Subject: Automatic soldering machine for our catalogue

Hello,

We sell production equipment to small electronics assemblers. Many still solder connectors, wires and tall parts by hand, and quality varies with the operator. We want a floor-standing, four-axis automatic machine that solders with an iron and wire. We expect to sell about 150 a year.

The iron needs 500 mm of travel each way across the work and 100 mm vertically, at 650 and 300 mm/s, and must turn through a full circle. It should return to a joint within 0.05 mm. Typical boards measure up to 220 x 380 mm, and a loaded fixture weighs up to 40 kg. Some joints sit beside tall parts, so the iron must also lean up to 25 degrees from upright. Tip temperature goes up to 500 °C, and wire is 0.5 to 1.5 mm. The head should be able to carry 1 kg of extra tooling. A board that sits 3 mm too high must not see more than 6 N from the tip.

One operator loads by hand every few minutes and teaches new joints at the machine. Nobody may reach a part that is still moving; please work to ISO 13855. Loading must not cost the machine its position. It must clean its own tip, and filter its fumes, as most sites have no extraction duct.

Sites offer 230 V single phase, 1,500 W at most, and compressed air at 6 bar through 6 mm tube. Installed, the machine must fit within 1.7 m wide, 1.5 m deep and 2.3 m high. It has to roll through a doorway 1.2 m wide and 2.0 m high; anything that unbolts may travel separately. Please stay below 500 kg.

Regards,
Product manager, production equipment

**Design reasoning**

**What the work asks of the machine**

Three cases set the sizes:

- Short hops between joints. I take 4 m/s², which reaches 650 mm/s in 0.16 s.
- A 40 kg fixture, taken as 400 N on the table.
- A hand that enters while everything runs at full speed.

**Who moves: the work or the iron**

| Choice | Taken | Alternative | Why it loses |
|---|---|---|---|
| Layout | Fixed table, overhead gantry | Table moves front to back | The 40 kg work alone asks 40 x 4 = 160 N, and molten joints get shaken |
| | | Jointed arm at the rear | Reach is at least √(500² + 250²) = 559 mm, so 0.05 mm leaves 0.09 mrad at the shoulder |
| Front-to-back drive | Two screws tied by a belt | One screw at the left | With the head far right, 64 N m racks the bridge: 710 N on guide blocks 90 mm apart |
| Guarding | Open front, light curtain | Lifting door | An 818 mm door above its opening ends at 758 + 2 x 818 = 2,394 mm, over the 2.3 m limit |
| Wire feeder | On the X carriage | On the hood wall | The guide tube would have to follow both 500 mm travels |

**One beam section, three times**

X and both sides of Y share one extruded section, 120 x 49 mm (70 mm high with its cover) and 720 mm long. That is 3 x 150 x 0.72 = 324 m a year, enough for a die of our own. Each beam carries two size 15 rails and a 16 mm ball screw of 20 mm lead. The table is 150 mm long, so 500 mm of travel leaves 35 mm at each end. Of this, 25 mm is rubber buffer.

At 650 mm/s the screws turn at 1,950 rpm. With bearings 736 mm apart and a root of about 13 mm, a screw whirls near 2,900 rpm, even if both ends are only simply supported. A 2:1 belt step keeps the X and Y motors at 975 rpm, where a stepper still has torque. The price is resolution: 40 mm per motor turn over 4,000 counts is 0.01 mm.

The Y beams stand on four 60 x 60 x 3 mm steel posts. The 30 kg bridge and head push 120 N at 4 m/s². Taken as cantilevers 453 mm high, the posts give about 0.01 mm, and recover when the move ends.

**Force on each axis**

Needs include the 1 kg of tooling. Moving masses are estimates; Y, X and Z include the inertia of screw and rotor. These are the working moves; a stop at the curtain asks more of Y and X, as the guarding section shows.

| Axis | Needs | Motor gives at speed / peak |
|---|---|---|
| Y | 43 kg x 4 = 172 N | 180 / 460 N |
| X | 18 kg x 4 = 72 N | 120 / 260 N |
| Z | 45 N weight + 14 kg x 4 = 101 N | 170 / 500 N |
| R | 1.8 kg at 60 mm, 300°/s in 0.05 s: 0.68 N m | 0.8 / 1.3 N m |
| Feed | 24 N at 10 mm, on 1.5 mm wire: 0.24 N m | 0.25 / 0.4 N m |

The Y peak follows from 3.5 N m / 2 x 2π / 0.02 m = 550 N, less losses. Z has a power-off brake, because a 10 mm lead screw can run back under the slide's weight.

**Leaning without losing the joint**

The iron's arc plate has two slots centred on the tip. The inner slot, at 202 mm radius, runs on two dowels in the hub; two M6 screws clamp through the outer one. The iron leans 31° while its tip stays on the R axis, so a new angle needs no new position. Carrier and arc plate are reamed together for their pins, since separate holes would shift the arc's centre.

The tip hangs 313 mm below the spindle's lower bearing, and the two bearings are 27 mm apart. Any play there grows about twelvefold at the tip. The R shaft therefore runs in a preloaded angular-contact pair, with a sleeve and spacer ground to equal length.

**A soft touch**

The iron floats 5 mm on a miniature rail. Its spring (0.5 mm wire, 20 coils, 0.22 N/mm) is compressed by 2 mm and adds 0.4 N to about 3.4 N of weight. A sensor switches after 1 mm. The needle holder rides on the same clamp, so the wire follows the tip.

**Wire, fumes and dross**

A sprung lever presses the wire on a knurled roller. The rollers part from 0.2 to 3 mm. The nip is 19 N on 1 mm wire and 24 N on 1.5 mm wire, against 25 N of drive at speed and 40 N near standstill, so jammed wire should slip before the motor stalls, and an encoder wheel reports it. The needle and its tube are changed with the wire size. An air nozzle with hopper and a pair of brushes clean the tip. Fumes pass a filter unit in the cabinet and leave through the rear hatch.

**Pieces and how they are made**

At 150 a year, tooling pays only for the beam and cover extrusions.

| Pieces | Material | Process, and what it asks |
|---|---|---|
| Base frame, posts | S235 tube and plate | Sawn, welded; posts faced to length after welding |
| Deck, 12 mm | S235 | Cut, edges broken before coating; four post seats milled in one plane |
| Skins, doors, roof | DC01, 1.5 mm | Cut, edges broken, bent (roof, hatch and cabinet sides stay flat), coated; reliefs at the bends |
| Backplate, gear cover | DX51D | Cut, bent |
| Beams and their covers | 6063-T6 | Extruded, sawn; beam seats and ends milled |
| Tables, bearing seats, most head and iron parts | 6061-T6 | Milled or turned; tables and X and Y bearing seats anodised, most others bare |
| Base and fixture plates | 6061-T6 | Cut, M5 grid tapped |
| R shaft | Stainless 303 | Turned, both bearing seats in one chucking |
| R sleeve and spacer | C45 | Turned, ground as a set |
| Feed roller | C45 | Turned, knurled, rim hardened |
| Pinch lever; wire shoe | Brass C360; acetal | Milled |
| Hood windows, 4 mm | Acrylic | Cut |

Each bridge foot and the head plate sit on two dowels 142 mm apart. One enters a reamed hole, the other a 4.04 mm wide slot pointing at that hole. Two round holes would demand an almost exact distance; the slot leaves about 0.5 mm each way and still stops rotation.

Guides, screws, bearings, motors, belts, iron, safety gear and controls are bought, except for our own interface board.

**Power, leads and stopping**

The supplies can deliver 600 W at 48 V and 240 W at 24 V. At 85% efficiency, with 200 W for the heater controller, the mains sees about 1,190 W. The head's leads run through two drag chains of 80 mm bend radius. The heater lead passes the 9 mm bore of the R shaft, with a loop for the turn.

The curtain stops the drives but leaves 48 V on, so position is kept. The emergency stop also cuts the motor supply and heater.

**Building and servicing it**

1. Weld the frame; fit the wired backplate, fume unit, deck and work table; close the cabinet.
2. Build the beams on the bench; set them on the posts; add the bridge, then the head.
3. Fit chains and cleaner, erect the hood, then wire up.

The filter and air regulator are reached by the rear hatch. The control gear sits behind the front doors, under a screwed cover with 8 mm wide vents.

**Check against the brief**

The stronger Y and X drives with their 48 V supply, and the guide for the wire tube, all asked for below, are not yet in the model that follows, and hold up its release.

| Target | Verdict |
|---|---|
| Travel 500 x 500 x 100 mm, full circle | Axes met, but Y stops 45 mm short of its front end while the arc points forward; cleaner, iron shield and tip gauge stand inside this area at the left. The flexible wire tube hangs up to 186 mm right of the iron and can touch a post at the right end of X; its path there and through a full turn is to be tested |
| 650 and 300 mm/s | Met by calculation on X (72 of 120 N) and Z (101 of 170 N). Not shown on Y, where 172 of 180 N rests on estimated masses; the sum must be redone with the stronger motor |
| 0.05 mm return | To be tested |
| Boards 220 x 380 mm | Met: 250 x 430 mm of the fixture plate is reached; its front 20 mm is not. With the arc forward it is 250 x 385 mm |
| 40 kg fixture | Met: with all 400 N on one short edge, the plate sees about 6 MPa; even three times that at its holes is far below the 240 MPa or so at which 6061-T6 yields |
| 25° lean | Met, 31°, set by hand |
| 500 °C tip | Not shown yet: the controller covers 50 to 500 °C, but the iron's own rating must be confirmed with its maker |
| 0.5 to 1.5 mm wire | Met, with matching needles and tubes: the rollers part from 0.2 to 3 mm |
| 1 kg tooling | Met on X and Z, whose drives can carry it; Y waits for its stronger motor. Two M5 holes in the left side of the R housing hold it. It must not hang on the floating clamp, and in front, deep tooling would come too near the curtain. Its bracket may be 12 mm high at the holes, to pass between head cover and hub; the tooling may stand out 90 mm, and must stay clear of the turning arc |
| 6 N at 3 mm | Met at standstill by calculation, but not shown for the landing: about 4.5 N upright, 3.4 + (0.4 + 0.8) / cos 31° = 4.8 N at the full 31° lean, and about 5.5 N there if the tip slides on the board with a friction of 0.2. A float spring 5 mm longer, with the same wire and coils, would give 6.1 N at that lean even without friction. The approach speed at which the floating 0.35 kg or so lands within 6 N must be worked out; it, tip friction and lead drag are to be tested |
| Teaching at the machine | Met: monitor, pendant and camera |
| Loading keeps position | Met: drivers and encoders stay powered while the curtain is broken |
| Tip cleaning, fume filtering | Provided; to be tested |
| No reach to moving parts | Missed, see below |
| 230 V, 1,500 W; 6 bar air | Met as drawn, with about 1,190 W, a 6 mm air inlet and a regulator for 10 bar; with the stronger motors, the 48 V supply may deliver 750 W at most, so that even 80% efficiency leaves the mains at (750 + 240) / 0.8 + 200 = 1,438 W |
| Installed within 1.7 x 1.5 x 2.3 m | Met: about 1,510 x 1,280 x 2,054 mm, cord and air tube aside |
| Doorway 1.2 x 2.0 m | Met: 1,083 mm wide over fan and cable gland, 1,761 mm high, without monitor, arm and lamp |
| Rolls, below 500 kg | Met: about 415 kg by my tally, so it must be weighed; the four 150 kg casters carry 600 kg |

**Where the guarding falls short**

Curtain and relay take 22 ms, and I estimate 65 ms for Y to stop. ISO 13855 then asks 2,000 x 0.087 = 174 mm. The head cover keeps 201 mm and the tip 246 mm. But that stop needs about 430 N, more than Y gives at full speed: with 180 N it takes 43 x 0.65 / 180 = 0.155 s, which asks 2,000 x 0.177 = 354 mm. Y must get a motor and driver that give 430 N at 650 mm/s, with rotor inertia and the 48 V supply worked out anew, and the stop must be measured. The supply must also take up the 43 x 0.65² / 2 = 9 J that this stop can feed back, or the drivers may trip and let Y run on.

With Y at its front end and the tilt arc pointing forward, the arc would be only 103 mm behind the curtain. X or R, stopping in an estimated 50 ms, needs 144 mm. So the controller keeps Y 45 mm short of its front end while the arc's end points within 45° of the front, and lets R turn it there only behind that limit; this leaves 148 mm. Y itself is at full speed only from 53 mm behind the limit, where the arc keeps 201 mm. Those 50 ms take 234 N on X, which needs a stronger motor as well. On R they would take 1.4 N m from 600°/s but take 0.68 N m from 300°/s, so the controller holds R to 300°/s; both stops must be measured as well. The flexible wire tube bulges to about 130 mm behind the curtain. A guide that keeps it back from the curtain and off the post, through a full turn of R, must be worked out and tried before sale. The opening ends 818 mm above the deck, level with the curtain's top beam; at 865 mm it would leave a slot of 47 mm unwatched. The curtain does not cool the iron, so a burn remains possible during loading. The program therefore parks the iron over the hopper, lowered by 28 mm behind a stainless steel shield on the cleaner tray, and only then shows green for loading. The shield ends 18 mm above the heater and covers it toward the opening. On the right, where the iron goes in, it stays open, 237 mm beyond the fixture plate. The controller bars the iron from crossing the shield. Before the iron goes in, R turns the needle to the right, since it reaches 77 mm out and the shield stands 46 mm in front of the tip; half a turn takes 0.65 s, within the 0.9 s on the way. A leaned iron parks 20 mm further right, 217 mm from the fixture plate, as at 31° its heater would otherwise stand out 8 mm past the shield's left edge. Parking costs about three seconds per board: each way up to 0.9 s between work and back, 0.4 s behind the shield and 0.2 s in height. A curtain stop in mid-cycle leaves the hot iron over the work, so a hot-surface label, which the model leaves out, is stuck on the hood just above the opening. A label stops no hand, so this hazard stays open: the risk assessment must settle whether the iron needs a guard of its own.

One smaller point remains. Some screws clamp less than one diameter of metal, and those on moving bodies get thread locker.

design.py (build123d, millimetres) builds the pieces and their assembly, and ends with product, the parts list, where each made piece names the folder of its shop programs. Part 1 of 6:

FILE: design.py
"""Floor-standing four-axis soldering robot: a ball-screw gantry over a fixed table, in a steel cabinet with a glazed hood."""

import math
from collections import defaultdict
from contextlib import contextmanager, nullcontext
from itertools import accumulate

from build123d import *


X, Y, Z = Vector(1, 0, 0), Vector(0, 1, 0), Vector(0, 0, 1)
CUT = Mode.SUBTRACT

# ---------------------------------------------------------------- sizes

# Metric screws
PITCH = {3: 0.5, 4: 0.7, 5: 0.8, 6: 1.0, 8: 1.25, 16: 2.0}
CLEARANCE = {3: 3.4, 4: 4.5, 5: 5.5, 6: 6.6, 8: 9.0}
COUNTERBORE = {3: 6.5, 4: 8.0, 5: 10.0, 6: 11.0}
COUNTERSINK = {3: 6.8, 4: 9.0, 5: 11.2, 6: 13.5, 8: 18.0}
CLINCH = {3: (4.2, 6.3, 1.5), 4: (5.4, 7.9, 2)}  # hole, body and height of self-clinching nuts
RIVET_NUT = 7  # hole for an M5 blind rivet nut
LEAD_IN = 0.5
DOWEL, DOWEL_LONG = 4, 12
DOWEL_DEEP = DOWEL_LONG / 2 + 0.5
DOWEL_SLOT_PLAY, DOWEL_SLOT_SLIDE = 0.04, 1  # room across and along the slot that takes the second dowel of a pair
NIP = 0.5  # a bearing cap stands this far off its housing, so that it clamps the outer rings

# Body
WIDTH, DEPTH, HEIGHT = 1050, 1180, 1758
SHEET, RETURN = 1.5, 12
DECK_TOP, DECK_THICK = 758, 12
FRAME_X, FRAME_Y = WIDTH / 2 - SHEET, DEPTH / 2 - SHEET
FRAME_LOW, FRAME_TOP = 123, DECK_TOP - DECK_THICK
FRAME_MID, FRAME_HIGH = (FRAME_LOW + FRAME_TOP) / 2, FRAME_TOP - FRAME_LOW
LEG, TUBE, TUBE_WALL = 50, 40, 2.5
BEARER_Y, FLOOR_SCREW_X = 180, (60, 350)
FOOT_PLATE, CASTER_AT, CASTER_HOLES = (190, 90, 10), (110, 20), (56, 56)
SCREW_X = 490
CABINET_PITCH, HOOD_PITCH = 350, 400
DOOR_WAY, DOOR_GAP = 926, 2
DOOR_WIDE, DOOR_HIGH = DOOR_WAY / 2 - 2 * DOOR_GAP, FRAME_HIGH - 2 * TUBE - 2 * DOOR_GAP
PIVOT_IN, HINGE_PITCH, DOOR_SWING = 9, 240, 100
PIVOT_X, PIVOT_Y = DOOR_WAY / 2 - DOOR_GAP - PIVOT_IN, PIVOT_IN - DEPTH / 2
HINGE_SCREW_Y, HINGE_HOLES = 22, 32
PULL, PULL_X = (45, 112), 60
CATCH_HOLES = 50
FAN_CUTOUT, FAN_HOLES, FAN_X = 124, 138, 250
INLETS = {"gland": (380, -150, 20), "switch": (380, 150, 22), "air": (250, -150, 14)}  # x, y, hole
HATCH, HATCH_AT, HATCH_LAP, AIR_AT, AIR_HOLES = (560, 460), (-150, -20), 22, (215, 60), 100  # on the cabinet's back
FUME_UNIT_AT, FUME_HOLES, EXHAUST, EXHAUST_HIGH = (250, 400), (284, 180), 100, 90

# Hood
PROFILE, SLOT = 40, 8.2  # 40 x 40 profile with 8 mm slots
POST_Y = FRAME_Y - PROFILE / 2
HOOD_HIGH = HEIGHT - DECK_TOP - SHEET
TOP_RAIL_Z = HEIGHT - 2 * SHEET - PROFILE / 2
HOOD_POST_LONG = HOOD_HIGH - SHEET - 2
HOOD_SCREW_MID = 500
OPENING = (700, 818)  # its top is level with the light curtain's highest beam
BRACKET_HOLE, BRACKET_WALL = 22, 5
PANE, PANE_THICK, PANE_MID, PANE_LAP, PANE_EDGE, PANE_PITCH = 800, 4, 496, 25, 12, 140
SIDE_FLANGE, SIDE_EDGE_PITCH = 32, 400
BUTTON_X = 424
METAL_BUTTONS = {"Light switch": (-BUTTON_X, 930), "Power button": (BUTTON_X, 930), "Computer button": (BUTTON_X, 870)}
PUSH_BUTTONS = {"Start button": 291, "Stop button": 251, "Reset button": 211}
GAUGE_Z, GAUGE_CUTOUT, EMERGENCY_Z, SOCKET_Z, USB_Z = 812, 31, 379, 149, (120, 100)
SOCKET_SCREWS, USB_SCREWS = [(12, 10), (-12, -10)], [(15, 0), (-15, 0)]
GUARD_MID, GUARD_HOLES, GUARD_DEEP = 250, (60, 372), 70
CURTAIN_LONG, CURTAIN_BLIND = 810, 4
CURTAIN_STUD_X, STUD_HEAD = 392, 1.5
PENDANT_AT, MOUSE_AT, LOCK_AT, LAMP_AT = (373, 165), (364, -276), (171, 938), (428, 500)
MONITOR, MONITOR_AT, MONITOR_LEAN, VESA = (355, 275, 40), (795, -600, 1215), 17, 75  # VESA 75
ARM_Z, ARM_HOLES, MONITOR_GLAND_Y = 1203, 90, -480

# Table
BASE_PLATE, BASE_PLATE_X, GRID = (550, 800, 12), 22, 20
BASE_PLATE_Y = (BASE_PLATE[1] - DEPTH) / 2
BASE_PLATE_SCREWS = [(x, y) for x in (-247, 247) for y in (-386, -297, -135, 135, 386)]
BASE_GRID, BASE_GRID_Y, BASE_ROWS = (23, 13), 120, 40  # every second row of holes is left out
TABLE_TOP = DECK_TOP + BASE_PLATE[2]
CURTAIN_LOW = BASE_PLATE[2]  # the light curtain's lowest beam passes over the base plate
FIXTURE, FIXTURE_AT, FIXTURE_GRID, GRID_UNTAPPED = (250, 450, 10), (120, 70), (11, 21), 2
RISER_HIGH, RISER_THICK, RISER_LONG, RISER_SPAN, RISER_PITCH = 75, 15, 330, 120, 140
RIB, RIB_SPAN = (10, 420, 15), 230
TIP_GAUGE_AT, TIP_GAUGE_HOLES = (-210, 10), (20, 100)
CONTROLLER_AT = (-393, -105)
HOSE_AT, HOSE_SCREWS = (405, 10), 96
GROMMETS = {"gantry": (-433, 505), "lamp": (433, 505), "left": (-424, -520), "right": (424, -520), "table": (-330, 90)}
GROMMET_HOLE = 50

# One linear module serves X and both sides of Y: x runs along it toward the drive, z rises from its back
BEAM_LONG, BEAM_WIDE, BEAM_HIGH, TRAVEL = 720, 120, 70, 500
BEAM_FLOOR, BEAM_LEDGE, BEAM_WALL, BEAM_CHANNEL, BEAM_SKIN = 8, 27, 49, 26, 2.5
RAIL_WIDE, RAIL_SHOULDER = 15, 2  # each rail lies on a milled seat, against a milled shoulder
RAIL_SPAN, RAIL_PITCH, RAIL_SEAT, BLOCK_TOP, BLOCK_HOLES, BLOCK_SPAN = 78, 60, 7.2, 24, 26, 90  # size 15 profile rail
SCREW_HIGH, SCREW_LEAD, NUT_HOLES = 30, 20, 26.8  # 1620 ball screw, flange nut on a 38 circle
TAIL_SEAT, DRIVE_SEAT, COVER_THICK = 14, 26, 3
SEAT_HIGH, DRIVE_END = BEAM_HIGH - COVER_THICK, BEAM_LONG / 2 + DRIVE_SEAT
SEAT_SCREWS = [(y, z) for y in (-52, 52) for z in (8, 20)]
SEAT_DOWELS = [(-10, 4), (10, 4)]
DRIVE_SCREWS = [(y, SCREW_HIGH + z) for y in (-40, 40) for z in (-10, 10)]
BUFFER_AT, BUFFER_LONG = (22, 56), 25
CAP, CAP_THICK, CAP_HOLES = 52, 6, 28.3
COVER_PITCH, COVER_IN = 46, 7
TABLE, TABLE_EDGE, TABLE_PLATE = (150, 146, 24), 11, 11
TABLE_LOW = BEAM_LEDGE + BLOCK_TOP
TABLE_HIGH = TABLE_LOW + TABLE[2]
TABLE_SCREWS = [(x, y * (TABLE[1] - TABLE_EDGE) / 2) for x in (-42, 42) for y in (-1, 1)]
TABLE_DOWELS = [(22 * s, s * (TABLE[1] - TABLE_EDGE) / 2) for s in (-1, 1)]
NUT_FACE, NUT_BLOCK_SCREWS = -5, [(x, y) for x in (16, 29) for y in (-16, 16)]
FLAG_HOLES, FLAG_HIGH, SENSOR_HOLES, SENSOR_HIGH = 12, 57, 19, 22
BEAM_SCREW_SPAN = 44
PULLEY_PITCH, PULLEY_WIDE, SMALL_TEETH, LARGE_TEETH = 5, 16, 16, 32  # HTD 5M

# Gantry
Y_SPAN, Y_BEAM_MID, Y_BEAM_LOW, Y_POSE = 860, 49, 1210, 140
GANTRY_POST, GANTRY_POST_Y, POST_PLATE, POST_HOLES = 60, (-262, 360), (90, 100, 11), 80
POST_OUT, POST_PLATE_OUT = 25, 15  # tube and plates stand outward of the beam's middle, clear of the iron's sweep
GANTRY_POST_WALL, POST_DOWEL, POST_DOWEL_IN = 3, 6, 18
WINDOW_BUFFER_Y, WINDOW_BUFFER_HIGH = (-120, 120), 14  # they keep a side window that is leant on off the bridge
POST_SEAT, POST_SEAT_ROOM = 1, 2  # four seats are milled into the deck in one plane
GANTRY_POST_HIGH = Y_BEAM_LOW - DECK_TOP + POST_SEAT
GANTRY_POST_LONG = GANTRY_POST_HIGH - 2 * POST_PLATE[2]
LIGHT_X, LIGHT_Y, LIGHT_HOLES = 20, 30, 430
CROSS_BEAM, CROSS_LOW, CROSS_TOP, CROSS_DEEP = 2.5, -32, 24, 40
Y_MOTOR_AT = (-350, -105)
IDLER, IDLER_X, IDLER_TRAVEL = 20, -360, 16  # takes up 2 mm of the cross belt
CROSS_SPACERS = [(-280, -22), (280, -22), (Y_MOTOR_AT[0], -160)]  # all outside the belts
X_BEAM_MID, X_BEAM_BACK, X_BEAM_Z, X_POSE = 26, 240, 1380, -139
BRIDGE_Y, BRIDGE_LOW, BRIDGE_FOOT = Y_BEAM_MID + Y_POSE, Y_BEAM_LOW + TABLE_HIGH, 12
UPRIGHT_X, UPRIGHT_WIDE, UPRIGHT_BACK, UPRIGHT_HOLES = 305, 50, 22, 26
UPRIGHT_LEDGE = X_BEAM_Z - BEAM_WIDE / 2 - BRIDGE_LOW - BRIDGE_FOOT
UPRIGHT_SCREWS = [(x * UPRIGHT_HOLES / 2, y) for x in (-1, 1) for y in (-32, 11)]
CASE_THICK, CASE_FLOOR, CASE_LID, X_BELT_SPAN = 38, 6, 2, 89
CASE_LID_SCREWS = [(y * s, z) for s in (-1, 1) for y, z in ((53, 8), (36.5, -80))]
CHAIN, CHAIN_BEND, CHAIN_LINK, CHAIN_HOLES, CHAIN_TONGUE = (54, 32), 80, 28, 30, 12
TRAY, TRAY_SPACER = 2, 22
Y_CHAIN_X, Y_CHAIN_ENDS = -433, (60, -75, 193)  # fixed end, middle of the bend, moving end
Y_CHAIN_LOW = Y_BEAM_LOW + BEAM_HIGH + TRAY_SPACER + TRAY
X_CHAIN_Y, X_CHAIN_ENDS, X_CHAIN_LOW = 298, (130, 356, 213), 1352
X_TRAY_SCREWS, Y_ARM_SCREWS, BRIDGE_EARTH_X = (70, 230), (22, 48), -170

# Head: x from its middle, y from the face of its plate, z from the lower spindle bearing
HEAD_AT = Vector(X_BEAM_MID - X_POSE, X_BEAM_BACK - TABLE_HIGH - 12, 1255)
HEAD_PLATE, HEAD_COVER, HEAD_COVER_LOW = (109, 12, 373), (112, 145, 350), 25
HEAD_RETURN, HEAD_SIDE_PITCH, HEAD_PLATE_LOW = 18, 150, 8
HEAD_SCREWS = [116 + 48 * k for k in range(4)]
Z_TRAVEL, Z_LEAD, Z_RAIL, Z_BLOCKS, Z_SCREW_Y = 100, 10, 225, (130, 188), -53  # 1210 ball screw
Z_RISE = 13  # of the travel lies above the rest position, so that the tip stops level with the top of the fixture plate
SLIDE_THICK, SLIDE_WIDE, SLIDE_TOP = 10, 60, 207
SLIDE_FACE = -BLOCK_TOP - SLIDE_THICK
Z_NUT_LOW, Z_NUT_BLOCK, Z_NUT_HOLES, Z_NUT_SPAN = 168, 24, (27.7, 16), 46
Z_SEAT_LOW, Z_SEAT, Z_CAP_HOLES, Z_MOTOR_LOW, Z_MOTOR_PLATE, Z_BRACKET_SPAN = 221, 17, 22.6, 275, 10, 49
Z_SENSOR_AT, HEAD_CABLE_Z, X_ARM_AT, SENSOR_BOX_AT, SIDE_HOLE, SIDE_BUSH = 150, 257, (36, 242), (42, 325), (-48, 225), 16
LOOP_BACK, LOOP_FRONT, LOOP_TOP = -70, -110, 320  # the slack of the leads that go to the Z slide
HEATER_SOCKET_AT, HEATER_SOCKET_HOLES, HEAD_EARTH_AT = (-42, 308), 28, (-30, 250)
Z_LUG, Z_STOP, Z_BUFFER_LONG, Z_OVERRUN = (14, 32, 20), (26, 18, 18), 5, 1.5  # the lug meets the buffer 1.5 past the travel
R_AXIS_Y, R_HOUSING, R_LOW = -88, (96, 45), -3
R_TOP = R_LOW + R_HOUSING[1]
R_BEARINGS, R_BELT_SPAN, R_TEETH, R_PULLEY_LOW, R_MOTOR_LOW, R_MOTOR_PLATE = (0, 27), 32.5, (20, 60), 45, 63, 8
R_HOUSING_SCREWS = [(x, z) for x in (-22, 22) for z in (7, 32)]
R_PLATE_SCREWS, R_SENSOR_X, CAMERA_AT = (-44, -24), 44, (41, -22)
TOOL_HOLES = [(-21, 3.5), (-9, 3.5)]  # for extra tooling, on the R housing's left: below the head cover and above the hub
MOTOR_HOLES = {42: 31, 57: 47.14, 86: 69.6}  # NEMA 17, 23 and 34
MOTOR_PILOT = {42: 22, 57: 38.1, 86: 73}

# Iron: from the tip, which lies on the R axis
TIP_DROP = 313
HUB_LOW, HUB_HIGH, HUB_WIDE, HUB_FRONT, HUB_LEG = 273, 34, 42, 16, 10
ARC_RADIUS, ARC_WIDE, ARC_THICK, ARC_TAB_LOW = 208, 28, 6, 144
TILT, ARC_SLOT_SPAN, ARC_PINS, ARC_CLAMPS, ARC_END = 31, 12, 4.5, 3, 7  # pins, screws and the plate's end in degrees from the upright
ARC_PLAY, ARC_WASHER = 0.03, 1.6
CARRIER_FACE, CARRIER_THICK, CARRIER_WIDE, CARRIER_LOW, CARRIER_TOP = 33, 6, 42, 84, 190
FLOAT, FLOAT_BLOCK, FLOAT_RAIL, FLOAT_HOLES, FLOAT_STOP_X = 5, 135, 140, (15, 10), 7.5  # size 9 miniature rail
IRON_HANDLE, IRON_CLAMP_TOP, SPRING_Y, SPRING_SEAT_LOW, SEAT_SCREW_SPAN = 20, 150, 20, 176, 33
IRON_COLLAR, IRON_COLLAR_HIGH = 28, 8
TOUCH_Z, TOUCH_GAP, TOUCH_TRIP, TOUCH_STEP = 93, 0.5, 1, 2  # the sensor switches after 1 mm of float
TOUCH_PITCH, TOUCH_NUT = 0.5, 2  # M4 x 0.5, the barrel of a size 4 proximity sensor, and the height of its nut
NEEDLE_ANGLE, NEEDLE_ROD, ROD_PLAY, NEEDLE_ROD_X, CROSS_ROD_Z, CROSS_ROD_Y, DROP_ROD_Y = 38, 6, 0.04, 45, 117, 17, 9
ROD_POST_X, ROD_POST_FRONT, ROD_POST_SCREWS = 28, 8, (133, 144)

# Feeder: x from the wire, y from its face, z from the drive roller
FEEDER_AT = Vector(100, -117, 152)
FEEDER_LEFT, FEEDER_RIGHT, FEEDER_LOW, FEEDER_TOP, FEEDER_THICK, FEEDER_POCKET, FEEDER_LID = -38, 41, -50, 172, 26, 16, 2
WIRE, WIRE_Y, ROLLER, PINCH, FOLLOWER, FOLLOWER_Z, EYELET_Z = 1, 9, 20, 13, 12, 76, 154
ROLLER_X, PINCH_X, FOLLOWER_X = -(ROLLER + WIRE) / 2, (PINCH + WIRE) / 2, -(FOLLOWER + WIRE) / 2
LEVER_PIVOT, LEVER_BACK, LEVER_SPRING_Z, GAP_SCREW_Z, POCKET_RIGHT = (12, -20), 26, 42, -33, 33
LEVER_SHUT, LEVER_OPEN, GAP_SCREW_BACK, LEVER_PIN_AT = -2.3, 5.7, 0.6, (21.5, 33)  # the rollers part from 0.2 to 3 mm
SHOE, SHOE_BELOW, SHOE_RAMP, SHOE_SOCKET, SHOE_LIFT, SHOE_PLAY = (20, 14, 22), 6, 15, 6, 1.5, 0.1  # its ramp stands 15 degrees to the wire
LID_SCREW_X, LID_SCREW_Z, WINDOW_SCREW_Z, APRON_SCREW_Z, LID_KNOB_AT = (-34, 37), (21, 110), (-12, 11), (-22, -44), (34, 110)
WINDOW_SPAN, LID_SEAM, LID_TOP, SIGHT_SLOT, APRON_NOTCH = (-17, 16), 0.5, 117, (4, 26), (17, 4, -31)
LID_SLIT, LID_HOLES, SPARE_HOLE = ((13, 79), (33, 98)), [(28, 55), (-15, 108), (-9, 100)], (22, 160)
WIRE_SENSOR_Z, WIRE_SENSOR_HOLES, ENCODER_HOLES = 129, 34, 26
FEEDER_ARM, FEEDER_ARM_SCREWS, SPOOL_AT = 6, (50, 95), (-38, 285)

# Tip cleaner
SHELF_Z, SHELF_THICK, SHELF_BRACKET, SHELF_SLOTS = 820, 6, 3, 30
CLEANER_AT, CLEANER_STEP, HOPPER_X, BRUSH_X, NOZZLE_AT = Vector(-199, 300, SHELF_Z + SHELF_THICK), 18, -21, 34, (-40, -202)
CLEANER_Y = -152
SHIELD_X, SHIELD_Y, SHIELD_HIGH, SHIELD_FOOT, SHIELD_NOTCH = (-54, -27, 60), -198, 153, 16, 95  # the notch passes the air nozzle
SHIELD_SCREWS = [(-15, -207), (48, -207)]

# Backplate: x across, y up from the cabinet floor
BACKPLATE, BACKPLATE_THICK = (800, 578), 2
FLOOR_TOP = FRAME_LOW + TUBE + SHEET
DIN_AT, DIN_LONG = (-90, 440), 500  # 35 x 7.5 top-hat rail
DRIVERS = {axis: (-350 + 60 * k, 230) for k, axis in enumerate(("Y", "X", "Z", "R", "Feed"))}
DRIVER_HOLES = 112
BOARD, BOARD_AT, BOARD_HOLES, BOARD_STANDOFF = (160, 100, 1.6), (90, 230), (150, 90), 8
BOARD_PLUGS = {  # place along the board, its upper or lower edge, poles
    "supply": (-60, 1, 2), "head": (-34, 1, 7), "X home": (-6, 1, 3), "Y home": (12, 1, 3), "gauge": (30, 1, 3), "panel": (54, 1, 6),
    "brake": (-58, -1, 2), "valve": (-42, -1, 2), "brush": (-26, -1, 2), "lights": (-10, -1, 2), "fume": (6, -1, 2), "lamp": (32, -1, 4), "safety": (58, -1, 4),
}
GEAR = {"Motor supply": ((-220, 75), (235, 0)), "Mains filter": ((230, 440), (0, 90)), "Computer": ((290, 170), (190, 120))}  # middle, screw spans
DUCT_Y, DUCT_LONG, DUCT_HOLES = 335, 760, 640
GEAR_COVER, GEAR_COVER_LOW, GEAR_COVER_THICK, GEAR_COVER_HOLES, VENT = (800, 508, 140), 6, 1, (760, 470), (8, 80)
EARTH_AT, LUG = (-375, 400), 0.8
EARTH_STUDS = {
    "back": (430, 40), "side": (FAN_X, 190), "door": (-70, 0), "deck": (-330, -450), "frame": (330, 0),
    "hood front": (-430, 200), "hood back": (430, 60), "hood left": (-470, 60), "hood right": (470, 60), "roof": (380, 440),
}
PLUG_AT = (-300, 800)

STEEL, SHEET_STEEL, ALLOY, EXTRUDED, STAINLESS = "mild steel S235", "steel DC01", "aluminium 6061-T6", "aluminium 6063-T6", "stainless steel 304"
GREY, DECK_GREY, BLACK, BRIGHT, BLACK_PLASTIC = "#bcc3c9 paint", "#d6d5d6 paint", "#232427 paint", "aluminium", "black plastic"
BLACK_ANODISED, MATT_ANODISED = "#232427 anodised", "#dcd9d8 anodised"


# ---------------------------------------------------------------- features

def at(point, way=Z, across=None):
    """A place whose z runs along way."""
    return Plane(origin=point, z_dir=way, x_dir=across).location


def corners(wide, high, about=(0, 0)):
    """A rectangle of holes; a pair if one span is 0."""
    return sorted({(about[0] + i * wide / 2, about[1] + j * high / 2) for i in (-1, 1) for j in (-1, 1)})


def row(count, pitch):
    return [(k - (count - 1) / 2) * pitch for k in range(count)]


def polar(radius, degrees):
    """A point at an angle from the upright."""
    return radius * math.sin(math.radians(degrees)), radius * math.cos(math.radians(degrees))


def on_x(x, points):
    return [(x, y, z) for y, z in points]


def on_y(y, points):
    return [(x, y, z) for x, z in points]


def on_z(z, points):
    return [(x, y, z) for x, y in points]


def block(x0, x1, y0, y1, z0, z1, mode=Mode.ADD, radius=0, along=Axis.Z):
    """A box between its faces, with the edges along one axis rounded."""
    with BuildPart() as box:
        with Locations(((x0 + x1) / 2, (y0 + y1) / 2, (z0 + z1) / 2)):
            Box(abs(x1 - x0), abs(y1 - y0), abs(z1 - z0))
        if radius:
            fillet(box.edges().filter_by(along), radius)
    add(box.part, mode=mode)


def revolved(profile, points=((0, 0, 0),), way=Z, mode=Mode.ADD):
    """A half section of (radius, height) turned about way, at each point."""
    with BuildPart() as round_body:
        with BuildSketch(Plane.XZ):
            Polygon(*profile, align=None)
        revolve(axis=Axis.Z)
    with Locations(*[at(p, way) for p in points]):
        add(round_body.part, mode=mode)


def rod(d, long, points=((0, 0, 0),), way=Z, mode=Mode.ADD):
    revolved([(0, 0), (d / 2, 0), (d / 2, long), (0, long)], points, way, mode)


def stepped(start, steps, bore=0, edge=LEAD_IN):
    """The half section of a shaft of (diameter, end) steps, chamfered at both ends."""
    heights = [start, *(end for _, end in steps)]
    side = [(d / 2, z) for (d, _), low, high in zip(steps, heights, heights[1:]) for z in (low, high)]
    (first, low), (last, high) = side[0], side[-1]
    if edge:
        side = [(first - edge, low), (first, low + edge), *side[1:-1], (last, high - edge), (last - edge, high)]
    return [(bore / 2, low), *side, (bore / 2, high)]


def drilled(d, depth, points, way, blind=False, lead_in=0):
    """Holes from the face where points lie; a blind one ends in the drill's point."""
    mouth = [(d / 2 + lead_in, 0), (d / 2, lead_in)] if lead_in else [(d / 2, 0)]
    revolved([(0, 0), *mouth, (d / 2, depth), (0, depth + 0.3 * d * blind)], points, way, CUT)


def tapped(m, depth, points, way, blind=True):
    core, deeper = m - PITCH[m], depth + 3 * PITCH[m]
    floor = [(core / 2, depth), (core / 2, deeper), (0, deeper + 0.3 * core)] if blind else [(0, depth)]
    revolved([(0, 0), (m / 2, 0), (m / 2, depth), *floor], points, way, CUT)


def dowel_holes(points, way, d=DOWEL, depth=DOWEL_DEEP):
    """Reamed blind holes over a slightly deeper pilot."""
    pilot = d - 0.2
    revolved([(0, 0), (d / 2, 0), (d / 2, depth), (pilot / 2, depth), (pilot / 2, depth + 0.5), (0, depth + 0.5 + 0.3 * pilot)], points, way, CUT)


def counterbored(m, sunk, depth, points, way):
    head, shank = COUNTERBORE[m] / 2, CLEARANCE[m] / 2
    revolved([(0, 0), (head, 0), (head, sunk), (shank, sunk), (shank, depth), (0, depth)], points, way, CUT)


def countersunk(m, depth, points, way):
    drilled(CLEARANCE[m], depth, points, way, lead_in=(COUNTERSINK[m] - CLEARANCE[m]) / 2)


def slotted(wide, long, depth, points, way, along):
    """Slots whose end centres lie long apart."""
    for point in points:
        with BuildSketch(Plane(origin=point, z_dir=way, x_dir=along)) as slot:
            SlotCenterToCenter(long, wide)
        extrude(slot.sketch, depth, dir=way, mode=CUT)


def hole_and_slot(hole, slot, depth, way, blind=False):
    """For two dowels: a reamed hole places the piece, and a slot that points at that hole keeps it from turning."""
    if blind:
        dowel_holes([hole], way, depth=depth)
    else:
        drilled(DOWEL, depth, [hole], way)
    slotted(DOWEL + DOWEL_SLOT_PLAY, DOWEL_SLOT_SLIDE, depth, [slot], way, Vector(slot) - Vector(hole))


def prism(outline, plane, way, mode=Mode.ADD):
    """An outline of (u, v) or (u, v, corner radius), drawn on plane and extruded by the vector way."""
    with BuildSketch(plane) as sketch:
        Polygon(*[p[:2] for p in outline], align=None)
        for u, v, *radius in outline:
            if radius:
                fillet(sketch.vertices().sort_by_distance((u, v, 0))[0], radius[0])
    extrude(sketch.sketch, way.length, dir=way.normalized(), mode=mode)


def flange(a, b, inward, way, high, t=SHEET, relief=None):
    """Bends a flange along the outer corner a-b of a sheet that lies toward inward; inside radius t, with a relief at each end."""
    a, b, side = Vector(a), Vector(b), inward.cross(way)
    start, long = (a, (b - a).length) if (b - a).dot(side) > 0 else (b, (b - a).length)
    relief = 2.5 * t if relief is None else relief
    section = Plane(origin=start, x_dir=inward, z_dir=side)
    prism([(0, 0), (2.5 * t, 0), (2.5 * t, t), (0, t)], section.offset(-relief), side * (long + 2 * relief), CUT)
    prism([(0, 0, 2 * t), (2.5 * t, 0), (2.5 * t, t), (t, t, t), (t, high), (0, high)], section, side * long)


def folded(line, t, plane, way):
    """A strip bent at right angles along its middle line, inside radius t, extruded by way."""
    points = [Vector(*p) for p in line]
    runs = [(b - a).normalized() for a, b in zip(points, points[1:])]
    sides = []
    for hand in (1, -1):
        normals = [Z.cross(run) * (hand * t / 2) for run in runs]
        side = [tuple(points[0] + normals[0])[:2]]
        for k in range(1, len(runs)):
            inside = runs[k - 1].cross(runs[k]).Z * hand > 0
            side.append((*tuple(points[k] + normals[k - 1] + normals[k])[:2], t if inside else 2 * t))
        sides.append([*side, tuple(points[-1] + normals[-1])[:2]])
    prism(sides[0] + sides[1][::-1], plane, way)


def hexagon(flats, long, point=(0, 0, 0), way=Z, mode=Mode.ADD):
    with BuildSketch(Plane(origin=point, z_dir=way)) as sketch:
        RegularPolygon(flats / 2, 6, major_radius=False)
    extrude(sketch.sketch, long, dir=way, mode=mode)


def thread(m, depth, points, way, male=False, pitch=None):
    """The threads of a bought unit."""
    return [{"male": male, "d": m, "pitch": pitch or PITCH[m], "from": list(p), "to": list(Vector(p) + way * depth)} for p in points]


PIECES = {}


def made(name, material, finish, **more):
    """Lists a piece that the shop makes."""
    def listed(function):
        PIECES[name] = {"folder": function.__name__.removeprefix("make_"), "material": material, "finish": finish, **more}
        return function
    return listed


def bought(name, what, finish=None, grams=None, **more):
    """Lists a piece that is bought."""
    PIECES[name] = {"bought": what, **({"finish": finish} if finish else {}), **({"grams": grams} if grams else {}), **more}
    return lambda function: function


# ---------------------------------------------------------------- base frame and cabinet

def square_tube(side, long, wall=TUBE_WALL):
    with BuildSketch() as section:
        RectangleRounded(side, side, 2 * wall)
        RectangleRounded(side - 2 * wall, side - 2 * wall, wall, mode=CUT)
    extrude(section.sketch, long / 2, both=True)


LEG_INBOARD, LEG_HINGE_Y = FRAME_X - LEG / 2 - SCREW_X, PIVOT_Y + HINGE_SCREW_Y + FRAME_Y - LEG / 2
LEG_NUTS = [([(-LEG_INBOARD, -LEG / 2, z) for z in row(2, CABINET_PITCH)], Y), ([(LEG / 2, LEG_INBOARD, z) for z in row(2, CABINET_PITCH)], -X)]
RAIL_NUTS = [([(0, -TUBE / 2, z) for z in row(3, CABINET_PITCH)], Y)]
TUBE_NUTS = {  # places of the rivet nuts in each tube of the frame, and the way they go in
    "Front leg": LEG_NUTS + [([(-LEG / 2, LEG_HINGE_Y, z + k) for z in row(2, HINGE_PITCH) for k in row(2, HINGE_HOLES)], X)],
    "Rear leg": LEG_NUTS,
    "Top rail": RAIL_NUTS + [([(-TUBE / 2, 0, z) for z in row(2, CATCH_HOLES)], X)],
    "Bottom rail": RAIL_NUTS,
    "Side rail": RAIL_NUTS,
    "Bearer": [([(0, -TUBE / 2, z) for x in FLOOR_SCREW_X for z in (-x, x)], Y)],
}


def frame_tube(name, side, long):
    """Its -y face looks outward, and so does the +x face of a leg."""
    square_tube(side, long)
    for points, way in TUBE_NUTS[name]:
        drilled(RIVET_NUT, TUBE_WALL, points, way)


@made("Front leg", STEEL, GREY)
def make_front_leg():
    with BuildPart() as tube:
        frame_tube("Front leg", LEG, FRAME_HIGH)
    return tube.part


@made("Rear leg", STEEL, GREY)
def make_rear_leg():
    with BuildPart() as tube:
        frame_tube("Rear leg", LEG, FRAME_HIGH)
    return tube.part


@made("Top rail", STEEL, GREY)
def make_top_rail():
    with BuildPart() as tube:
        frame_tube("Top rail", TUBE, 2 * (FRAME_X - LEG))
        drilled(CLEARANCE[8], TUBE, [(TUBE / 2, 0, z) for z in row(2, 2 * CABINET_PITCH)], -X)
    return tube.part


@made("Bottom rail", STEEL, GREY)
def make_bottom_rail():
    with BuildPart() as tube:
        frame_tube("Bottom rail", TUBE, 2 * (FRAME_X - LEG))
    return tube.part


@made("Side rail", STEEL, GREY)
def make_side_rail():
    with BuildPart() as tube:
        frame_tube("Side rail", TUBE, 2 * (FRAME_Y - LEG))
    return tube.part


@made("Bearer", STEEL, GREY)
def make_bearer():
    with BuildPart() as tube:
        frame_tube("Bearer", TUBE, 2 * (FRAME_X - TUBE))
    return tube.part


@made("Foot plate", STEEL, GREY)
def make_foot_plate():
    long, wide, thick = FOOT_PLATE
    with BuildPart() as plate:
        block(-LEG / 2, long - LEG / 2, -LEG / 2, wide - LEG / 2, -thick / 2, thick / 2, radius=6)
        tapped(16, thick, [(0, 0, thick / 2)], -Z, blind=False)
        tapped(8, thick, on_z(thick / 2, corners(*CASTER_HOLES, CASTER_AT)), -Z, blind=False)
    return plate.part


@bought("Levelling foot", "levelling foot M16 x 120, 60 mm pad", "zinc steel", 380, threads=thread(16, 115, [(0, 0, 32)], Z, male=True))
def make_levelling_foot():
    with BuildPart() as foot:
        revolved([(0, 0), (30, 0), (30, 8), (14, 20), (8, 20), (8, 146), (7, 147), (0, 147)])
        hexagon(24, 12, (0, 0, 20))
    return foot.part


CASTER = "swivel caster 75 mm, 150 kg"


@bought("Caster fork", CASTER, "zinc steel", 420)
def make_caster_fork():
    with BuildPart() as fork:
        block(-37, 37, -37, 37, -4, 0, radius=6)
        rod(54, 14, [(0, 0, -4)], -Z)
        for y in (-20, 17):
            prism([(-20, -17), (20, -17), (36, -76, 8), (12, -76, 8)], Plane.XZ.offset(-y), Y * 3)
        rod(10, 40, [(24, -20, -66)], Y)
        drilled(CLEARANCE[8], 4, on_z(0, corners(*CASTER_HOLES)), -Z)
    return fork.part


@bought("Caster wheel", CASTER, "black rubber", 230)
def make_caster_wheel():
    with BuildPart() as wheel:
        revolved(stepped(-16, [(75, 16)], bore=10, edge=4), [(24, 0, -66)], Y)
    return wheel.part


CABINET_RAIL_SCREWS = [(x, y) for x in row(3, CABINET_PITCH) for y in row(2, FRAME_HIGH - TUBE)]
CABINET_END_SCREWS = CABINET_RAIL_SCREWS + corners(2 * SCREW_X, CABINET_PITCH)
CABINET_SIDE_SCREWS = CABINET_RAIL_SCREWS + corners(2 * (FRAME_Y - FRAME_X + SCREW_X), CABINET_PITCH)
SIDE_LONG = DEPTH - 2 * RETURN - 1
HATCH_SCREWS = [(HATCH_AT[0] + x, HATCH_AT[1] + y) for x in row(3, HATCH[0] / 2) for y in row(2, HATCH[1] + HATCH_LAP)]
AIR_SCREWS = corners(AIR_HOLES, 0, AIR_AT)


def wrapped_panel(low, high):
    """A front or rear skin with its outer face on z = 0, whose edges wrap the frame's corners."""
    block(-WIDTH / 2, WIDTH / 2, low, high, -SHEET, 0)
    for s in (-1, 1):
        flange((s * WIDTH / 2, low, 0), (s * WIDTH / 2, high - 2.5 * SHEET * (low == 0), 0), X * -s, -Z, RETURN)


@made("Cabinet front", SHEET_STEEL, GREY)
def make_cabinet_front():
    with BuildPart() as panel:
        wrapped_panel(-FRAME_HIGH / 2, FRAME_HIGH / 2 - 1)
        block(-DOOR_WAY / 2, DOOR_WAY / 2, TUBE - FRAME_HIGH / 2, FRAME_HIGH / 2 - TUBE, -SHEET, 0, CUT, radius=1)
        drilled(CLEARANCE[5], SHEET, on_z(0, CABINET_END_SCREWS), -Z)
    return panel.part


@made("Cabinet back", SHEET_STEEL, GREY)
def make_cabinet_back():
    with BuildPart() as panel:
        wrapped_panel(-FRAME_HIGH / 2, FRAME_HIGH / 2 - 1)
        drilled(CLEARANCE[5], SHEET, on_z(0, CABINET_END_SCREWS), -Z)
        for x, y, d in INLETS.values():
            drilled(d + 0.4, SHEET, [(x, y, 0)], -Z)
        (left, low), *_, (right, high) = corners(*HATCH, HATCH_AT)
        block(left, right, low, high, -SHEET, 0, CUT, radius=10)
        drilled(CLINCH[4][0], SHEET, on_z(0, HATCH_SCREWS), -Z)
        drilled(CLEARANCE[4], SHEET, on_z(0, AIR_SCREWS), -Z)
    return panel.part


@made("Hatch", SHEET_STEEL, GREY)
def make_hatch():
    """Opens on the fume filter and the air regulator, and carries no wire; the fume unit blows out through it."""
    (left, low), *_, (right, high) = corners(HATCH[0] + 2 * HATCH_LAP, HATCH[1] + 2 * HATCH_LAP, HATCH_AT)
    with BuildPart() as hatch:
        block(left, right, low, high, 0, SHEET, radius=6)
        drilled(CLEARANCE[5], SHEET, on_z(0, HATCH_SCREWS), Z)
        drilled(EXHAUST + 4, SHEET, [(-FUME_UNIT_AT[0], FLOOR_TOP + EXHAUST_HIGH - FRAME_MID, 0)], Z)
    return hatch.part


@made("Cabinet side", SHEET_STEEL, GREY)
def make_cabinet_side():
    with BuildPart() as panel:
        block(-SIDE_LONG / 2, SIDE_LONG / 2, -FRAME_HIGH / 2, FRAME_HIGH / 2 - 1, -SHEET, 0, radius=1)
        drilled(CLEARANCE[5], SHEET, on_z(0, CABINET_SIDE_SCREWS), -Z)
        block(FAN_X - FAN_CUTOUT / 2, FAN_X + FAN_CUTOUT / 2, -FAN_CUTOUT / 2, FAN_CUTOUT / 2, -SHEET, 0, CUT, radius=3)
        drilled(CLEARANCE[3], SHEET, on_z(0, corners(FAN_HOLES, FAN_HOLES, (FAN_X, 0))), -Z)
    return panel.part


@bought("Filter fan", "filter fan 120 mm, 24 V 5 W", "#c9cbc8 plastic", 420)
def make_filter_fan():
    with BuildPart() as fan:
        block(-75, 75, -75, 75, 0, 5, radius=5)
        block(-60, 60, -60, 60, -40, 0, radius=6)
        rod(114, 38, [(0, 0, -40)], mode=CUT)
        rod(42, 38, [(0, 0, -40)])
        slotted(6, 96, 7, [(0, y, 5) for y in row(10, 11)], -Z, X)
        drilled(CLEARANCE[3], 5, on_z(5, corners(FAN_HOLES, FAN_HOLES)), -Z)
    return fan.part


FLOOR_SCREWS = [p for x in FLOOR_SCREW_X for p in corners(2 * x, 2 * BEARER_Y)]
FUME_SCREWS = corners(*FUME_HOLES, FUME_UNIT_AT)


@made("Cabinet floor", "galvanised steel DX51D", "zinc steel")
def make_cabinet_floor():
    """One of two halves, which pass between the legs."""
    x, y, notch_x, notch_y = FRAME_X - 25, FRAME_Y - 25, FRAME_X - LEG - 8, FRAME_Y - LEG - 8
    end = [(x, notch_y, 2), (notch_x, notch_y, 3), (notch_x, y, 2), (0.5, y, 2)]
    with BuildPart() as floor:
        prism(end + [(u, -v, r) for u, v, r in end[::-1]], Plane.XY, Z * SHEET)
        drilled(CLEARANCE[5], SHEET, [(u, v, 0) for u, v in FLOOR_SCREWS if u > 0], Z)
        drilled(CLINCH[4][0], SHEET, on_z(0, FUME_SCREWS), Z)
    return floor.part


@made("Door", SHEET_STEEL, GREY)
def make_door():
    """The hinge line is x = 0; the left door is the right one turned over."""
    free, half, gap = PIVOT_IN - DOOR_WIDE, DOOR_HIGH / 2, 2.5 * SHEET
    with BuildPart() as door:
        block(free, PIVOT_IN, -half, half, -SHEET, 0)
        flange((free, gap - half, 0), (free, half - gap, 0), X, -Z, RETURN)
        for s in (-1, 1):
            flange((free + gap, s * half, 0), (PIVOT_IN, s * half, 0), Y * -s, -Z, RETURN)
        x = PULL_X - PIVOT_X
        block(x - PULL[0] / 2 + 3, x + PULL[0] / 2 - 3, 4 - PULL[1] / 2, PULL[1] / 2 - 4, -SHEET, 0, CUT, radius=1)
    return door.part


@bought("Door pull", "snap-in recessed pull 112 x 45", "#7f97a6 plastic", 30, material="ABS")
def make_door_pull():
    x, y = PULL[0] / 2, PULL[1] / 2
    with BuildPart() as pull:
        block(-x, x, -y, y, 0, 2, radius=3)
        block(3.1 - x, x - 3.1, 4.1 - y, y - 4.1, -16, 0, radius=2)
        for s in (-1, 1):
            prism([(s * (x - 3.1), -SHEET), (s * (x - 2.5), -SHEET), (s * (x - 3.1), -7)], Plane.XZ.offset(15), Y * 30)
            block(-x, x, s * (y - 10), s * y, 2, 3, radius=3)
        block(4.6 - x, x - 4.6, 11 - y, y - 11, -14.5, 2, CUT, radius=3)
        block(4.6 - x, 12 - x, 11 - y, y - 11, -1, 2)
    return pull.part


HINGE = "concealed weld-on cabinet hinge 50 mm, steel"
LEG_FACE = FRAME_X - LEG - PIVOT_X


@bought("Hinge frame leaf", HINGE, "zinc steel", 55, material=STEEL)
def make_hinge_frame_leaf():
    """About the pin; the door lies toward -x."""
    with BuildPart() as leaf:
        rod(10, 23.8, [(0, 0, -11.9)])
        rod(5, 50, [(0, 0, -25)])
        prism([(-2, 0), (1, 0), (1, 14), (LEG_FACE, 14), (LEG_FACE, 17), (-2, 17)], Plane.XY.offset(-10), Z * 20)
        block(LEG_FACE - 3, LEG_FACE, 14, 32, -25, 25)
        drilled(CLEARANCE[5], 3, [(LEG_FACE, HINGE_SCREW_Y, z) for z in row(2, HINGE_HOLES)], -X)
    return leaf.part


@bought("Hinge door leaf", HINGE, GREY, 45, material=STEEL)
def make_hinge_door_leaf():
    inside = SHEET - PIVOT_IN
    with BuildPart() as leaf:
        block(-38, 0, inside, inside + 2, -25, 25)
        for low in (-25, 12):
            rod(10, 13, [(0, 0, low)])
            block(-4, 0, inside, -3, low, low + 13)
        drilled(5.1, 50, [(0, 0, -25)], Z)
    return leaf.part


@bought("Door catch", "magnetic catch for a pair of doors, 2 x 40 N", "white plastic", 40)
def make_door_catch():
    with BuildPart() as catch:
        block(-35, 35, -7, 8, -3, 0)
        block(-18, 18, -7, 8, -22, -3)
        for s in (-1, 1):
            block(s * 7, s * 18, -TUBE / 2, -7, -22, -10)
        drilled(CLEARANCE[5], 3, [(x, 0, 0) for x in row(2, CATCH_HOLES)], -Z)
    return catch.part


# ---------------------------------------------------------------- deck and table

DECK_BOLTS = corners(2 * CABINET_PITCH, 2 * FRAME_Y - TUBE)
POST_SCREWS = corners(BEAM_SCREW_SPAN, POST_HOLES)
GANTRY_POSTS = [(x, y) for x in row(2, Y_SPAN) for y in GANTRY_POST_Y]
POST_DOWELS = [(x - math.copysign(POST_DOWEL_IN, x), y) for x, y in GANTRY_POSTS]
HOOD_FOOT_SCREWS = corners(2 * SCREW_X, 2 * (POST_Y - PROFILE / 2 - BRACKET_HOLE))
SIDE_FOOT_SCREWS = [(x, y) for x in row(2, WIDTH - SIDE_FLANGE - 8) for y in row(3, HOOD_PITCH + 40)]
HOSE_FOOT_SCREWS = corners(HOSE_SCREWS, 0, HOSE_AT)


@made("Deck", STEEL, DECK_GREY)
def make_deck():
    """Left bare under the posts and the base plate."""
    u, v = (side / 2 + POST_SEAT_ROOM for side in POST_PLATE[:2])
    with BuildPart() as deck:
        block(-WIDTH / 2, WIDTH / 2, -DEPTH / 2, DEPTH / 2, -DECK_THICK, 0, radius=3)
        for x, y in corners(Y_SPAN + 2 * POST_PLATE_OUT, GANTRY_POST_Y[1] - GANTRY_POST_Y[0], (0, sum(GANTRY_POST_Y) / 2)):
            block(x - u, x + u, y - v, y + v, -POST_SEAT, 0, CUT, radius=6)
        countersunk(8, DECK_THICK, on_z(0, DECK_BOLTS), -Z)
        drilled(GROMMET_HOLE, DECK_THICK, on_z(0, [*GROMMETS.values(), HOSE_AT]), -Z)
        tapped(8, DECK_THICK, on_z(0, HOOD_FOOT_SCREWS), -Z, blind=False)
        tapped(6, DECK_THICK, [(x + i, y + j, 0) for x, y in GANTRY_POSTS for i, j in POST_SCREWS], -Z, blind=False)
        tapped(6, DECK_THICK, [(BASE_PLATE_X + x, BASE_PLATE_Y + y, 0) for x, y in BASE_PLATE_SCREWS], -Z, blind=False)
        tapped(5, DECK_THICK, on_z(0, SIDE_FOOT_SCREWS + HOSE_FOOT_SCREWS), -Z, blind=False)
        drilled(POST_DOWEL, DECK_THICK, on_z(0, POST_DOWELS), -Z)
    return deck.part


@bought("Rivet nut", "blind rivet nut M5 with reduced head", "zinc steel", 1.6, material=STEEL, threads=thread(5, 6.5, [(0, 0, 4.5)], Z))
def make_rivet_nut():  # drawn without the bulge that its setting raises behind the wall
    with BuildPart() as nut:
        revolved(stepped(0, [(RIVET_NUT, 11)], bore=5, edge=0))
        drilled(5.6, 4.5, [(0, 0, 0)], Z)
    return nut.part


@bought("Flange nut", "serrated flange nut DIN 6923 M3", "stainless steel", 0.6, threads=thread(3, 3.7, [(0, 0, 0)], Z))
def make_flange_nut():
    with BuildPart() as nut:
        rod(8, 0.8)
        hexagon(5.5, 3.7)
        drilled(3, 3.7, [(0, 0, 0)], Z)
    return nut.part


@bought("Weld stud", "projection weld stud M4 x 8", "steel", 2, material=STEEL, threads=thread(4, 8, [(0, 0, STUD_HEAD + 8)], -Z, male=True))
def make_weld_stud():
    with BuildPart() as stud:
        revolved(stepped(0, [(14, STUD_HEAD), (4, STUD_HEAD + 8)], edge=0))
    return stud.part


@bought("Lock washer", "toothed lock washer DIN 6798 A, M4", "zinc steel", 0.2, material=STEEL)
def make_lock_washer():
    with BuildPart() as washer:
        revolved(stepped(0, [(8, LUG)], bore=4.3, edge=0))
    return washer.part


@bought("Earth lug", "ring terminal M4 for the earth wire", "tin", 1, material="copper")
def make_earth_lug():
    with BuildPart() as lug:
        rod(8, LUG)
        block(-1.5, 1.5, -14, 0, 0, LUG)
        rod(4, 8, [(0, -6, 2.2)], -Y)
        drilled(4.3, LUG, [(0, 0, 0)], Z)
    return lug.part


@bought("Grommet", "push-in cable bush 50 mm", BLACK_PLASTIC, 12, material="PA6")
def make_grommet():  # its barbs are left off
    with BuildPart() as bush:
        revolved(stepped(-DECK_THICK - 2, [(GROMMET_HOLE, 0), (GROMMET_HOLE + 8, 2)], bore=GROMMET_HOLE - 5))
    return bush.part


RISER_SCREWS = [(x, y) for x in row(2, RISER_SPAN) for y in row(3, RISER_PITCH)]
RIB_SCREWS = [(x, y) for x in row(2, RIB_SPAN) for y in row(3, RISER_PITCH)]
RISER_END_SCREWS = row(2, 40)


def drilled_grid(size, holes):
    """A tooling plate whose holes are drilled through and tapped M5 from the top."""
    block(-size[0] / 2, size[0] / 2, -size[1] / 2, size[1] / 2, 0, size[2], radius=4)
    revolved(stepped(0, [(5, size[2] - GRID_UNTAPPED), (5 - PITCH[5], size[2])], edge=0), on_z(size[2], holes), -Z, CUT)

@made("Base plate", ALLOY, MATT_ANODISED)
def make_base_plate():
    risers = [(FIXTURE_AT[0] + x, FIXTURE_AT[1] + y) for x, y in RISER_SCREWS]
    grid = [(x, BASE_GRID_Y + y) for x in row(BASE_GRID[0], GRID) for y in row(BASE_GRID[1], BASE_ROWS)]
    clear = [(x, y) for x, y in grid if abs(x - FIXTURE_AT[0]) > (RISER_SPAN + RISER_THICK) / 2 or abs(y - FIXTURE_AT[1]) > RISER_LONG / 2 + FIXTURE[2]]
    with BuildPart() as plate:
        drilled_grid(BASE_PLATE, sorted({*clear, *corners(*TIP_GAUGE_HOLES, TIP_GAUGE_AT)}))
        countersunk(6, BASE_PLATE[2], on_z(BASE_PLATE[2], BASE_PLATE_SCREWS), -Z)
        countersunk(5, BASE_PLATE[2], on_z(0, risers), Z)
    return plate.part


@made("Fixture plate", ALLOY, BRIGHT)
def make_fixture_plate():
    grid = [(x, y) for x in row(FIXTURE_GRID[0], GRID) for y in row(FIXTURE_GRID[1], GRID)]
    with BuildPart() as plate:
        drilled_grid(FIXTURE, [p for p in grid if p not in RISER_SCREWS])
        countersunk(5, FIXTURE[2], on_z(FIXTURE[2], RISER_SCREWS), -Z)
        countersunk(4, FIXTURE[2], on_z(FIXTURE[2], RIB_SCREWS), -Z)
    return plate.part


@made("Riser side", ALLOY, BRIGHT)
def make_riser_side():
    with BuildPart() as riser:
        block(-RISER_THICK / 2, RISER_THICK / 2, -RISER_LONG / 2, RISER_LONG / 2, -RISER_HIGH / 2, RISER_HIGH / 2)
        for s in (-1, 1):
            tapped(5, 12, [(0, y, s * RISER_HIGH / 2) for y in row(3, RISER_PITCH)], Z * -s)
            tapped(5, 12, [(0, s * RISER_LONG / 2, z) for z in RISER_END_SCREWS], Y * -s)
    return riser.part


@made("Riser end", ALLOY, BRIGHT)
def make_riser_end():
    half = (RISER_SPAN + RISER_THICK) / 2
    with BuildPart() as riser:
        block(-half, half, -RISER_HIGH / 2, RISER_HIGH / 2, 0, FIXTURE[2])
        countersunk(5, FIXTURE[2], [(x, y, FIXTURE[2]) for x in row(2, RISER_SPAN) for y in RISER_END_SCREWS], -Z)
    return riser.part


@made("Fixture rib", ALLOY, BRIGHT)
def make_fixture_rib():
    with BuildPart() as rib:
        block(-RIB[0] / 2, RIB[0] / 2, -RIB[1] / 2, RIB[1] / 2, -RIB[2], 0)
        tapped(4, RIB[2], [(0, y, 0) for y in row(3, RISER_PITCH)], -Z, blind=False)
    return rib.part


TIP_GAUGE = "optical tip position gauge 24 V"


@bought("Tip gauge", TIP_GAUGE, BLACK, 600)
def make_tip_gauge():
    with BuildPart() as gauge:
        block(-31, 31, -60, 60, 0, 8, radius=4)
        block(-27, 27, -40, 30, 8, 108, radius=4)
        rod(12, 12, [(-27, -10, 60)], -X)
        rod(24, 30, [(0, -5, 108)], -Z, CUT)
        drilled(CLEARANCE[5], 8, on_z(0, corners(*TIP_GAUGE_HOLES)), Z)
    return gauge.part


@bought("Tip gauge top", TIP_GAUGE, "stainless steel", 40)
def make_tip_gauge_top():
    with BuildPart() as top:
        block(-26, 26, -39, 29, 108, 110, radius=4)
        drilled(24, 2, [(0, -5, 110)], -Z, lead_in=1)
    return top.part


CONTROLLER = "soldering temperature controller 230 V 200 W, 50 to 500 C, with over-temperature cut-out"


@bought("Heater controller", CONTROLLER, BLACK, 2600)
def make_heater_controller():
    with BuildPart() as case:
        block(-65, 65, -105, 105, 4, 114, radius=8, along=Axis.Y)
        for y in (-72, -40):
            block(-66, 66, y, y + 5, 3, 115, radius=9, along=Axis.Y)
        rod(16, 4, on_z(0, corners(100, 170)))
        block(-33, 28, -105, -104, 45, 92, CUT)
        rod(8, 2, on_y(-105, [(-18, 24), (-4, 24), (10, 24), (-4, 35), (-4, 13), (26, 30)]), -Y)
    return case.part


@bought("Heater display", CONTROLLER, "#e8ecff plastic", 20)
def make_heater_display():
    with BuildPart() as display:
        block(-33, 28, -105.5, -104, 45, 92)
    return display.part


@bought("Mouse", "USB mouse", BLACK_PLASTIC, 90)
def make_mouse():
    with BuildPart() as mouse:
        for z, wide, long, shift in ((0, 60, 108, 0), (9, 64, 114, 0), (22, 56, 96, 3), (32, 38, 62, 8), (37, 12, 20, 11)):
            with BuildSketch(Plane.XY.offset(z)):
                with Locations((0, shift)):
                    Ellipse(wide / 2, long / 2)
        loft()
        rod(18, 6, [(-3, -26, 24)], X)
    return mouse.part


HOSE = "self-supporting fume hose 50 mm with deck flange and oval hood"
HOSE_PATH = [(0, 0, 12), (2, 0, 60), (28, 8, 160), (50, 40, 250), (54, 150, 302), (30, 256, 322), (-45, 326, 327), (-135, 380, 300), (-245, 415, 272)]


@bought("Fume hose", HOSE, BLACK_PLASTIC, 620)
def make_fume_hose():
    runs = [0, *accumulate(math.dist(a, b) for a, b in zip(HOSE_PATH, HOSE_PATH[1:]))]
    path, ribs = Edge.make_spline([Vector(p) for p in HOSE_PATH], [Z, -X], parameters=runs, scale=False), 90
    planes = [Plane(path.location_at(k / ribs, frame_method=FrameMethod.CORRECTED)) for k in range(ribs + 1)]
    with BuildPart() as hose:
        add(Solid.make_loft([Wire.make_circle(25 + 5 * (k % 2), plane) for k, plane in enumerate(planes)], ruled=True))
        add(Solid.make_loft([Wire.make_circle(22, plane) for plane in planes[::3]], ruled=True), mode=CUT)
    return hose.part


@bought("Fume hose flange", HOSE, BLACK_PLASTIC, 120)
def make_fume_hose_flange():
    with BuildPart() as foot:
        revolved([(22, 0), (62, 0), (62, 6), (36, 6), (32, 12), (22, 12)])
        drilled(CLEARANCE[5], 6, on_z(0, corners(HOSE_SCREWS, 0)), Z)
    return foot.part


@bought("Fume hood", HOSE, BLACK_PLASTIC, 110)
def make_fume_hood():
    """An oval scoop, open toward the iron."""
    rows = [(0, 25, 25), (25, 30, 34), (70, 34, 42), (120, 28, 36), (150, 12, 18)]
    with BuildPart() as hood:
        for wall, mode, last in ((0, Mode.ADD, 0), (3, CUT, 3)):
            for x, deep, high in rows:
                with BuildSketch(Plane.YZ.offset(-min(x, rows[-1][0] - last))):
                    Ellipse(deep - wall, high - wall)
            loft(mode=mode)
        block(-140, -22, -40, -20, -45, 45, CUT, radius=9)
    return hood.part


# ---------------------------------------------------------------- hood

def slotted_profile(long):
    half = PROFILE / 2
    groove = [(SLOT / 2, half), (SLOT / 2, 16), (10, 16), (10, 12.5), (5, 7.5)]
    with BuildPart() as bar:
        with BuildSketch():
            RectangleRounded(PROFILE, PROFILE, 2)
            Circle(3.4, mode=CUT)
            with PolarLocations(0, 4):
                Polygon(*groove[::-1], *[(-u, v) for u, v in groove], align=None, mode=CUT)
            with GridLocations(30, 30, 2, 2):
                RectangleRounded(6, 6, 1, mode=CUT)
        extrude(amount=long / 2, both=True)
    return bar.part


HOOD_CROSS_LONG, HOOD_SIDE_LONG = 2 * SCREW_X - PROFILE, 2 * POST_Y - PROFILE


@made("Hood post", EXTRUDED, BRIGHT)
def make_hood_post():
    return slotted_profile(HOOD_POST_LONG)


@made("Hood cross rail", EXTRUDED, BRIGHT)
def make_hood_cross_rail():
    return slotted_profile(HOOD_CROSS_LONG)


@made("Hood side rail", EXTRUDED, BRIGHT)
def make_hood_side_rail():
    return slotted_profile(HOOD_SIDE_LONG)


def make_slot_nut(m):
    """The profile's face is z = 0, and its slot runs along x."""
    with BuildPart() as nut:
        prism([(-3.9, -1), (-3.9, -4), (-7.5, -4), (-7.5, -8.5), (7.5, -8.5), (7.5, -4), (3.9, -4), (3.9, -1)], Plane.YZ.offset(-9), X * 18)
        drilled(m, 9, [(0, 0, 0)], -Z)
    return nut.part


bought("Slot nut M5", "slot 8 T-nut M5", "zinc steel", 9, threads=thread(5, 7.5, [(0, 0, -1)], -Z))
bought("Slot nut M8", "slot 8 T-nut M8", "zinc steel", 8, threads=thread(8, 7.5, [(0, 0, -1)], -Z))
STRIP_LONG = 850


@bought("Slot strip", "slot 8 cover strip, PVC", "#1c2f8f plastic", 25, material="PVC")
def make_slot_strip():
    half = [(SLOT / 2, 0), (SLOT / 2, -4), (SLOT / 2 + 0.4, -4), (SLOT / 2 - 0.8, -6), (SLOT / 2 - 0.8, -1)]
    with BuildPart() as strip:
        prism(half + [(-u, v) for u, v in half[::-1]], Plane.YZ.offset(-STRIP_LONG / 2), X * STRIP_LONG)
    return strip.part


@bought("Corner bracket", "die-cast corner bracket 40 x 40 for slot 8", "aluminium", 38)
def make_corner_bracket():
    with BuildPart() as bracket:
        prism([(0, 0), (40, 0), (40, 8), (8, 40), (0, 40)], Plane.XZ.offset(-17.5), -Y * 35)
        block(BRACKET_WALL, 40, -14, 14, BRACKET_WALL, 40, CUT)
        drilled(CLEARANCE[8], BRACKET_WALL, [(BRACKET_HOLE, 0, 0)], Z)
        drilled(CLEARANCE[8], BRACKET_WALL, [(0, 0, BRACKET_HOLE)], X)
    return bracket.part


HOOD_POST_SCREWS = [(x, HOOD_SCREW_MID + y) for x in row(2, 2 * SCREW_X) for y in row(3, HOOD_PITCH)]
HOOD_RAIL_SCREWS = [(x, TOP_RAIL_Z - DECK_TOP) for x in row(3, HOOD_PITCH)]
PANE_SCREWS = [p for k in row(5, PANE_PITCH) for e in row(2, PANE - 2 * PANE_EDGE) for p in ((k, e), (e, k))]
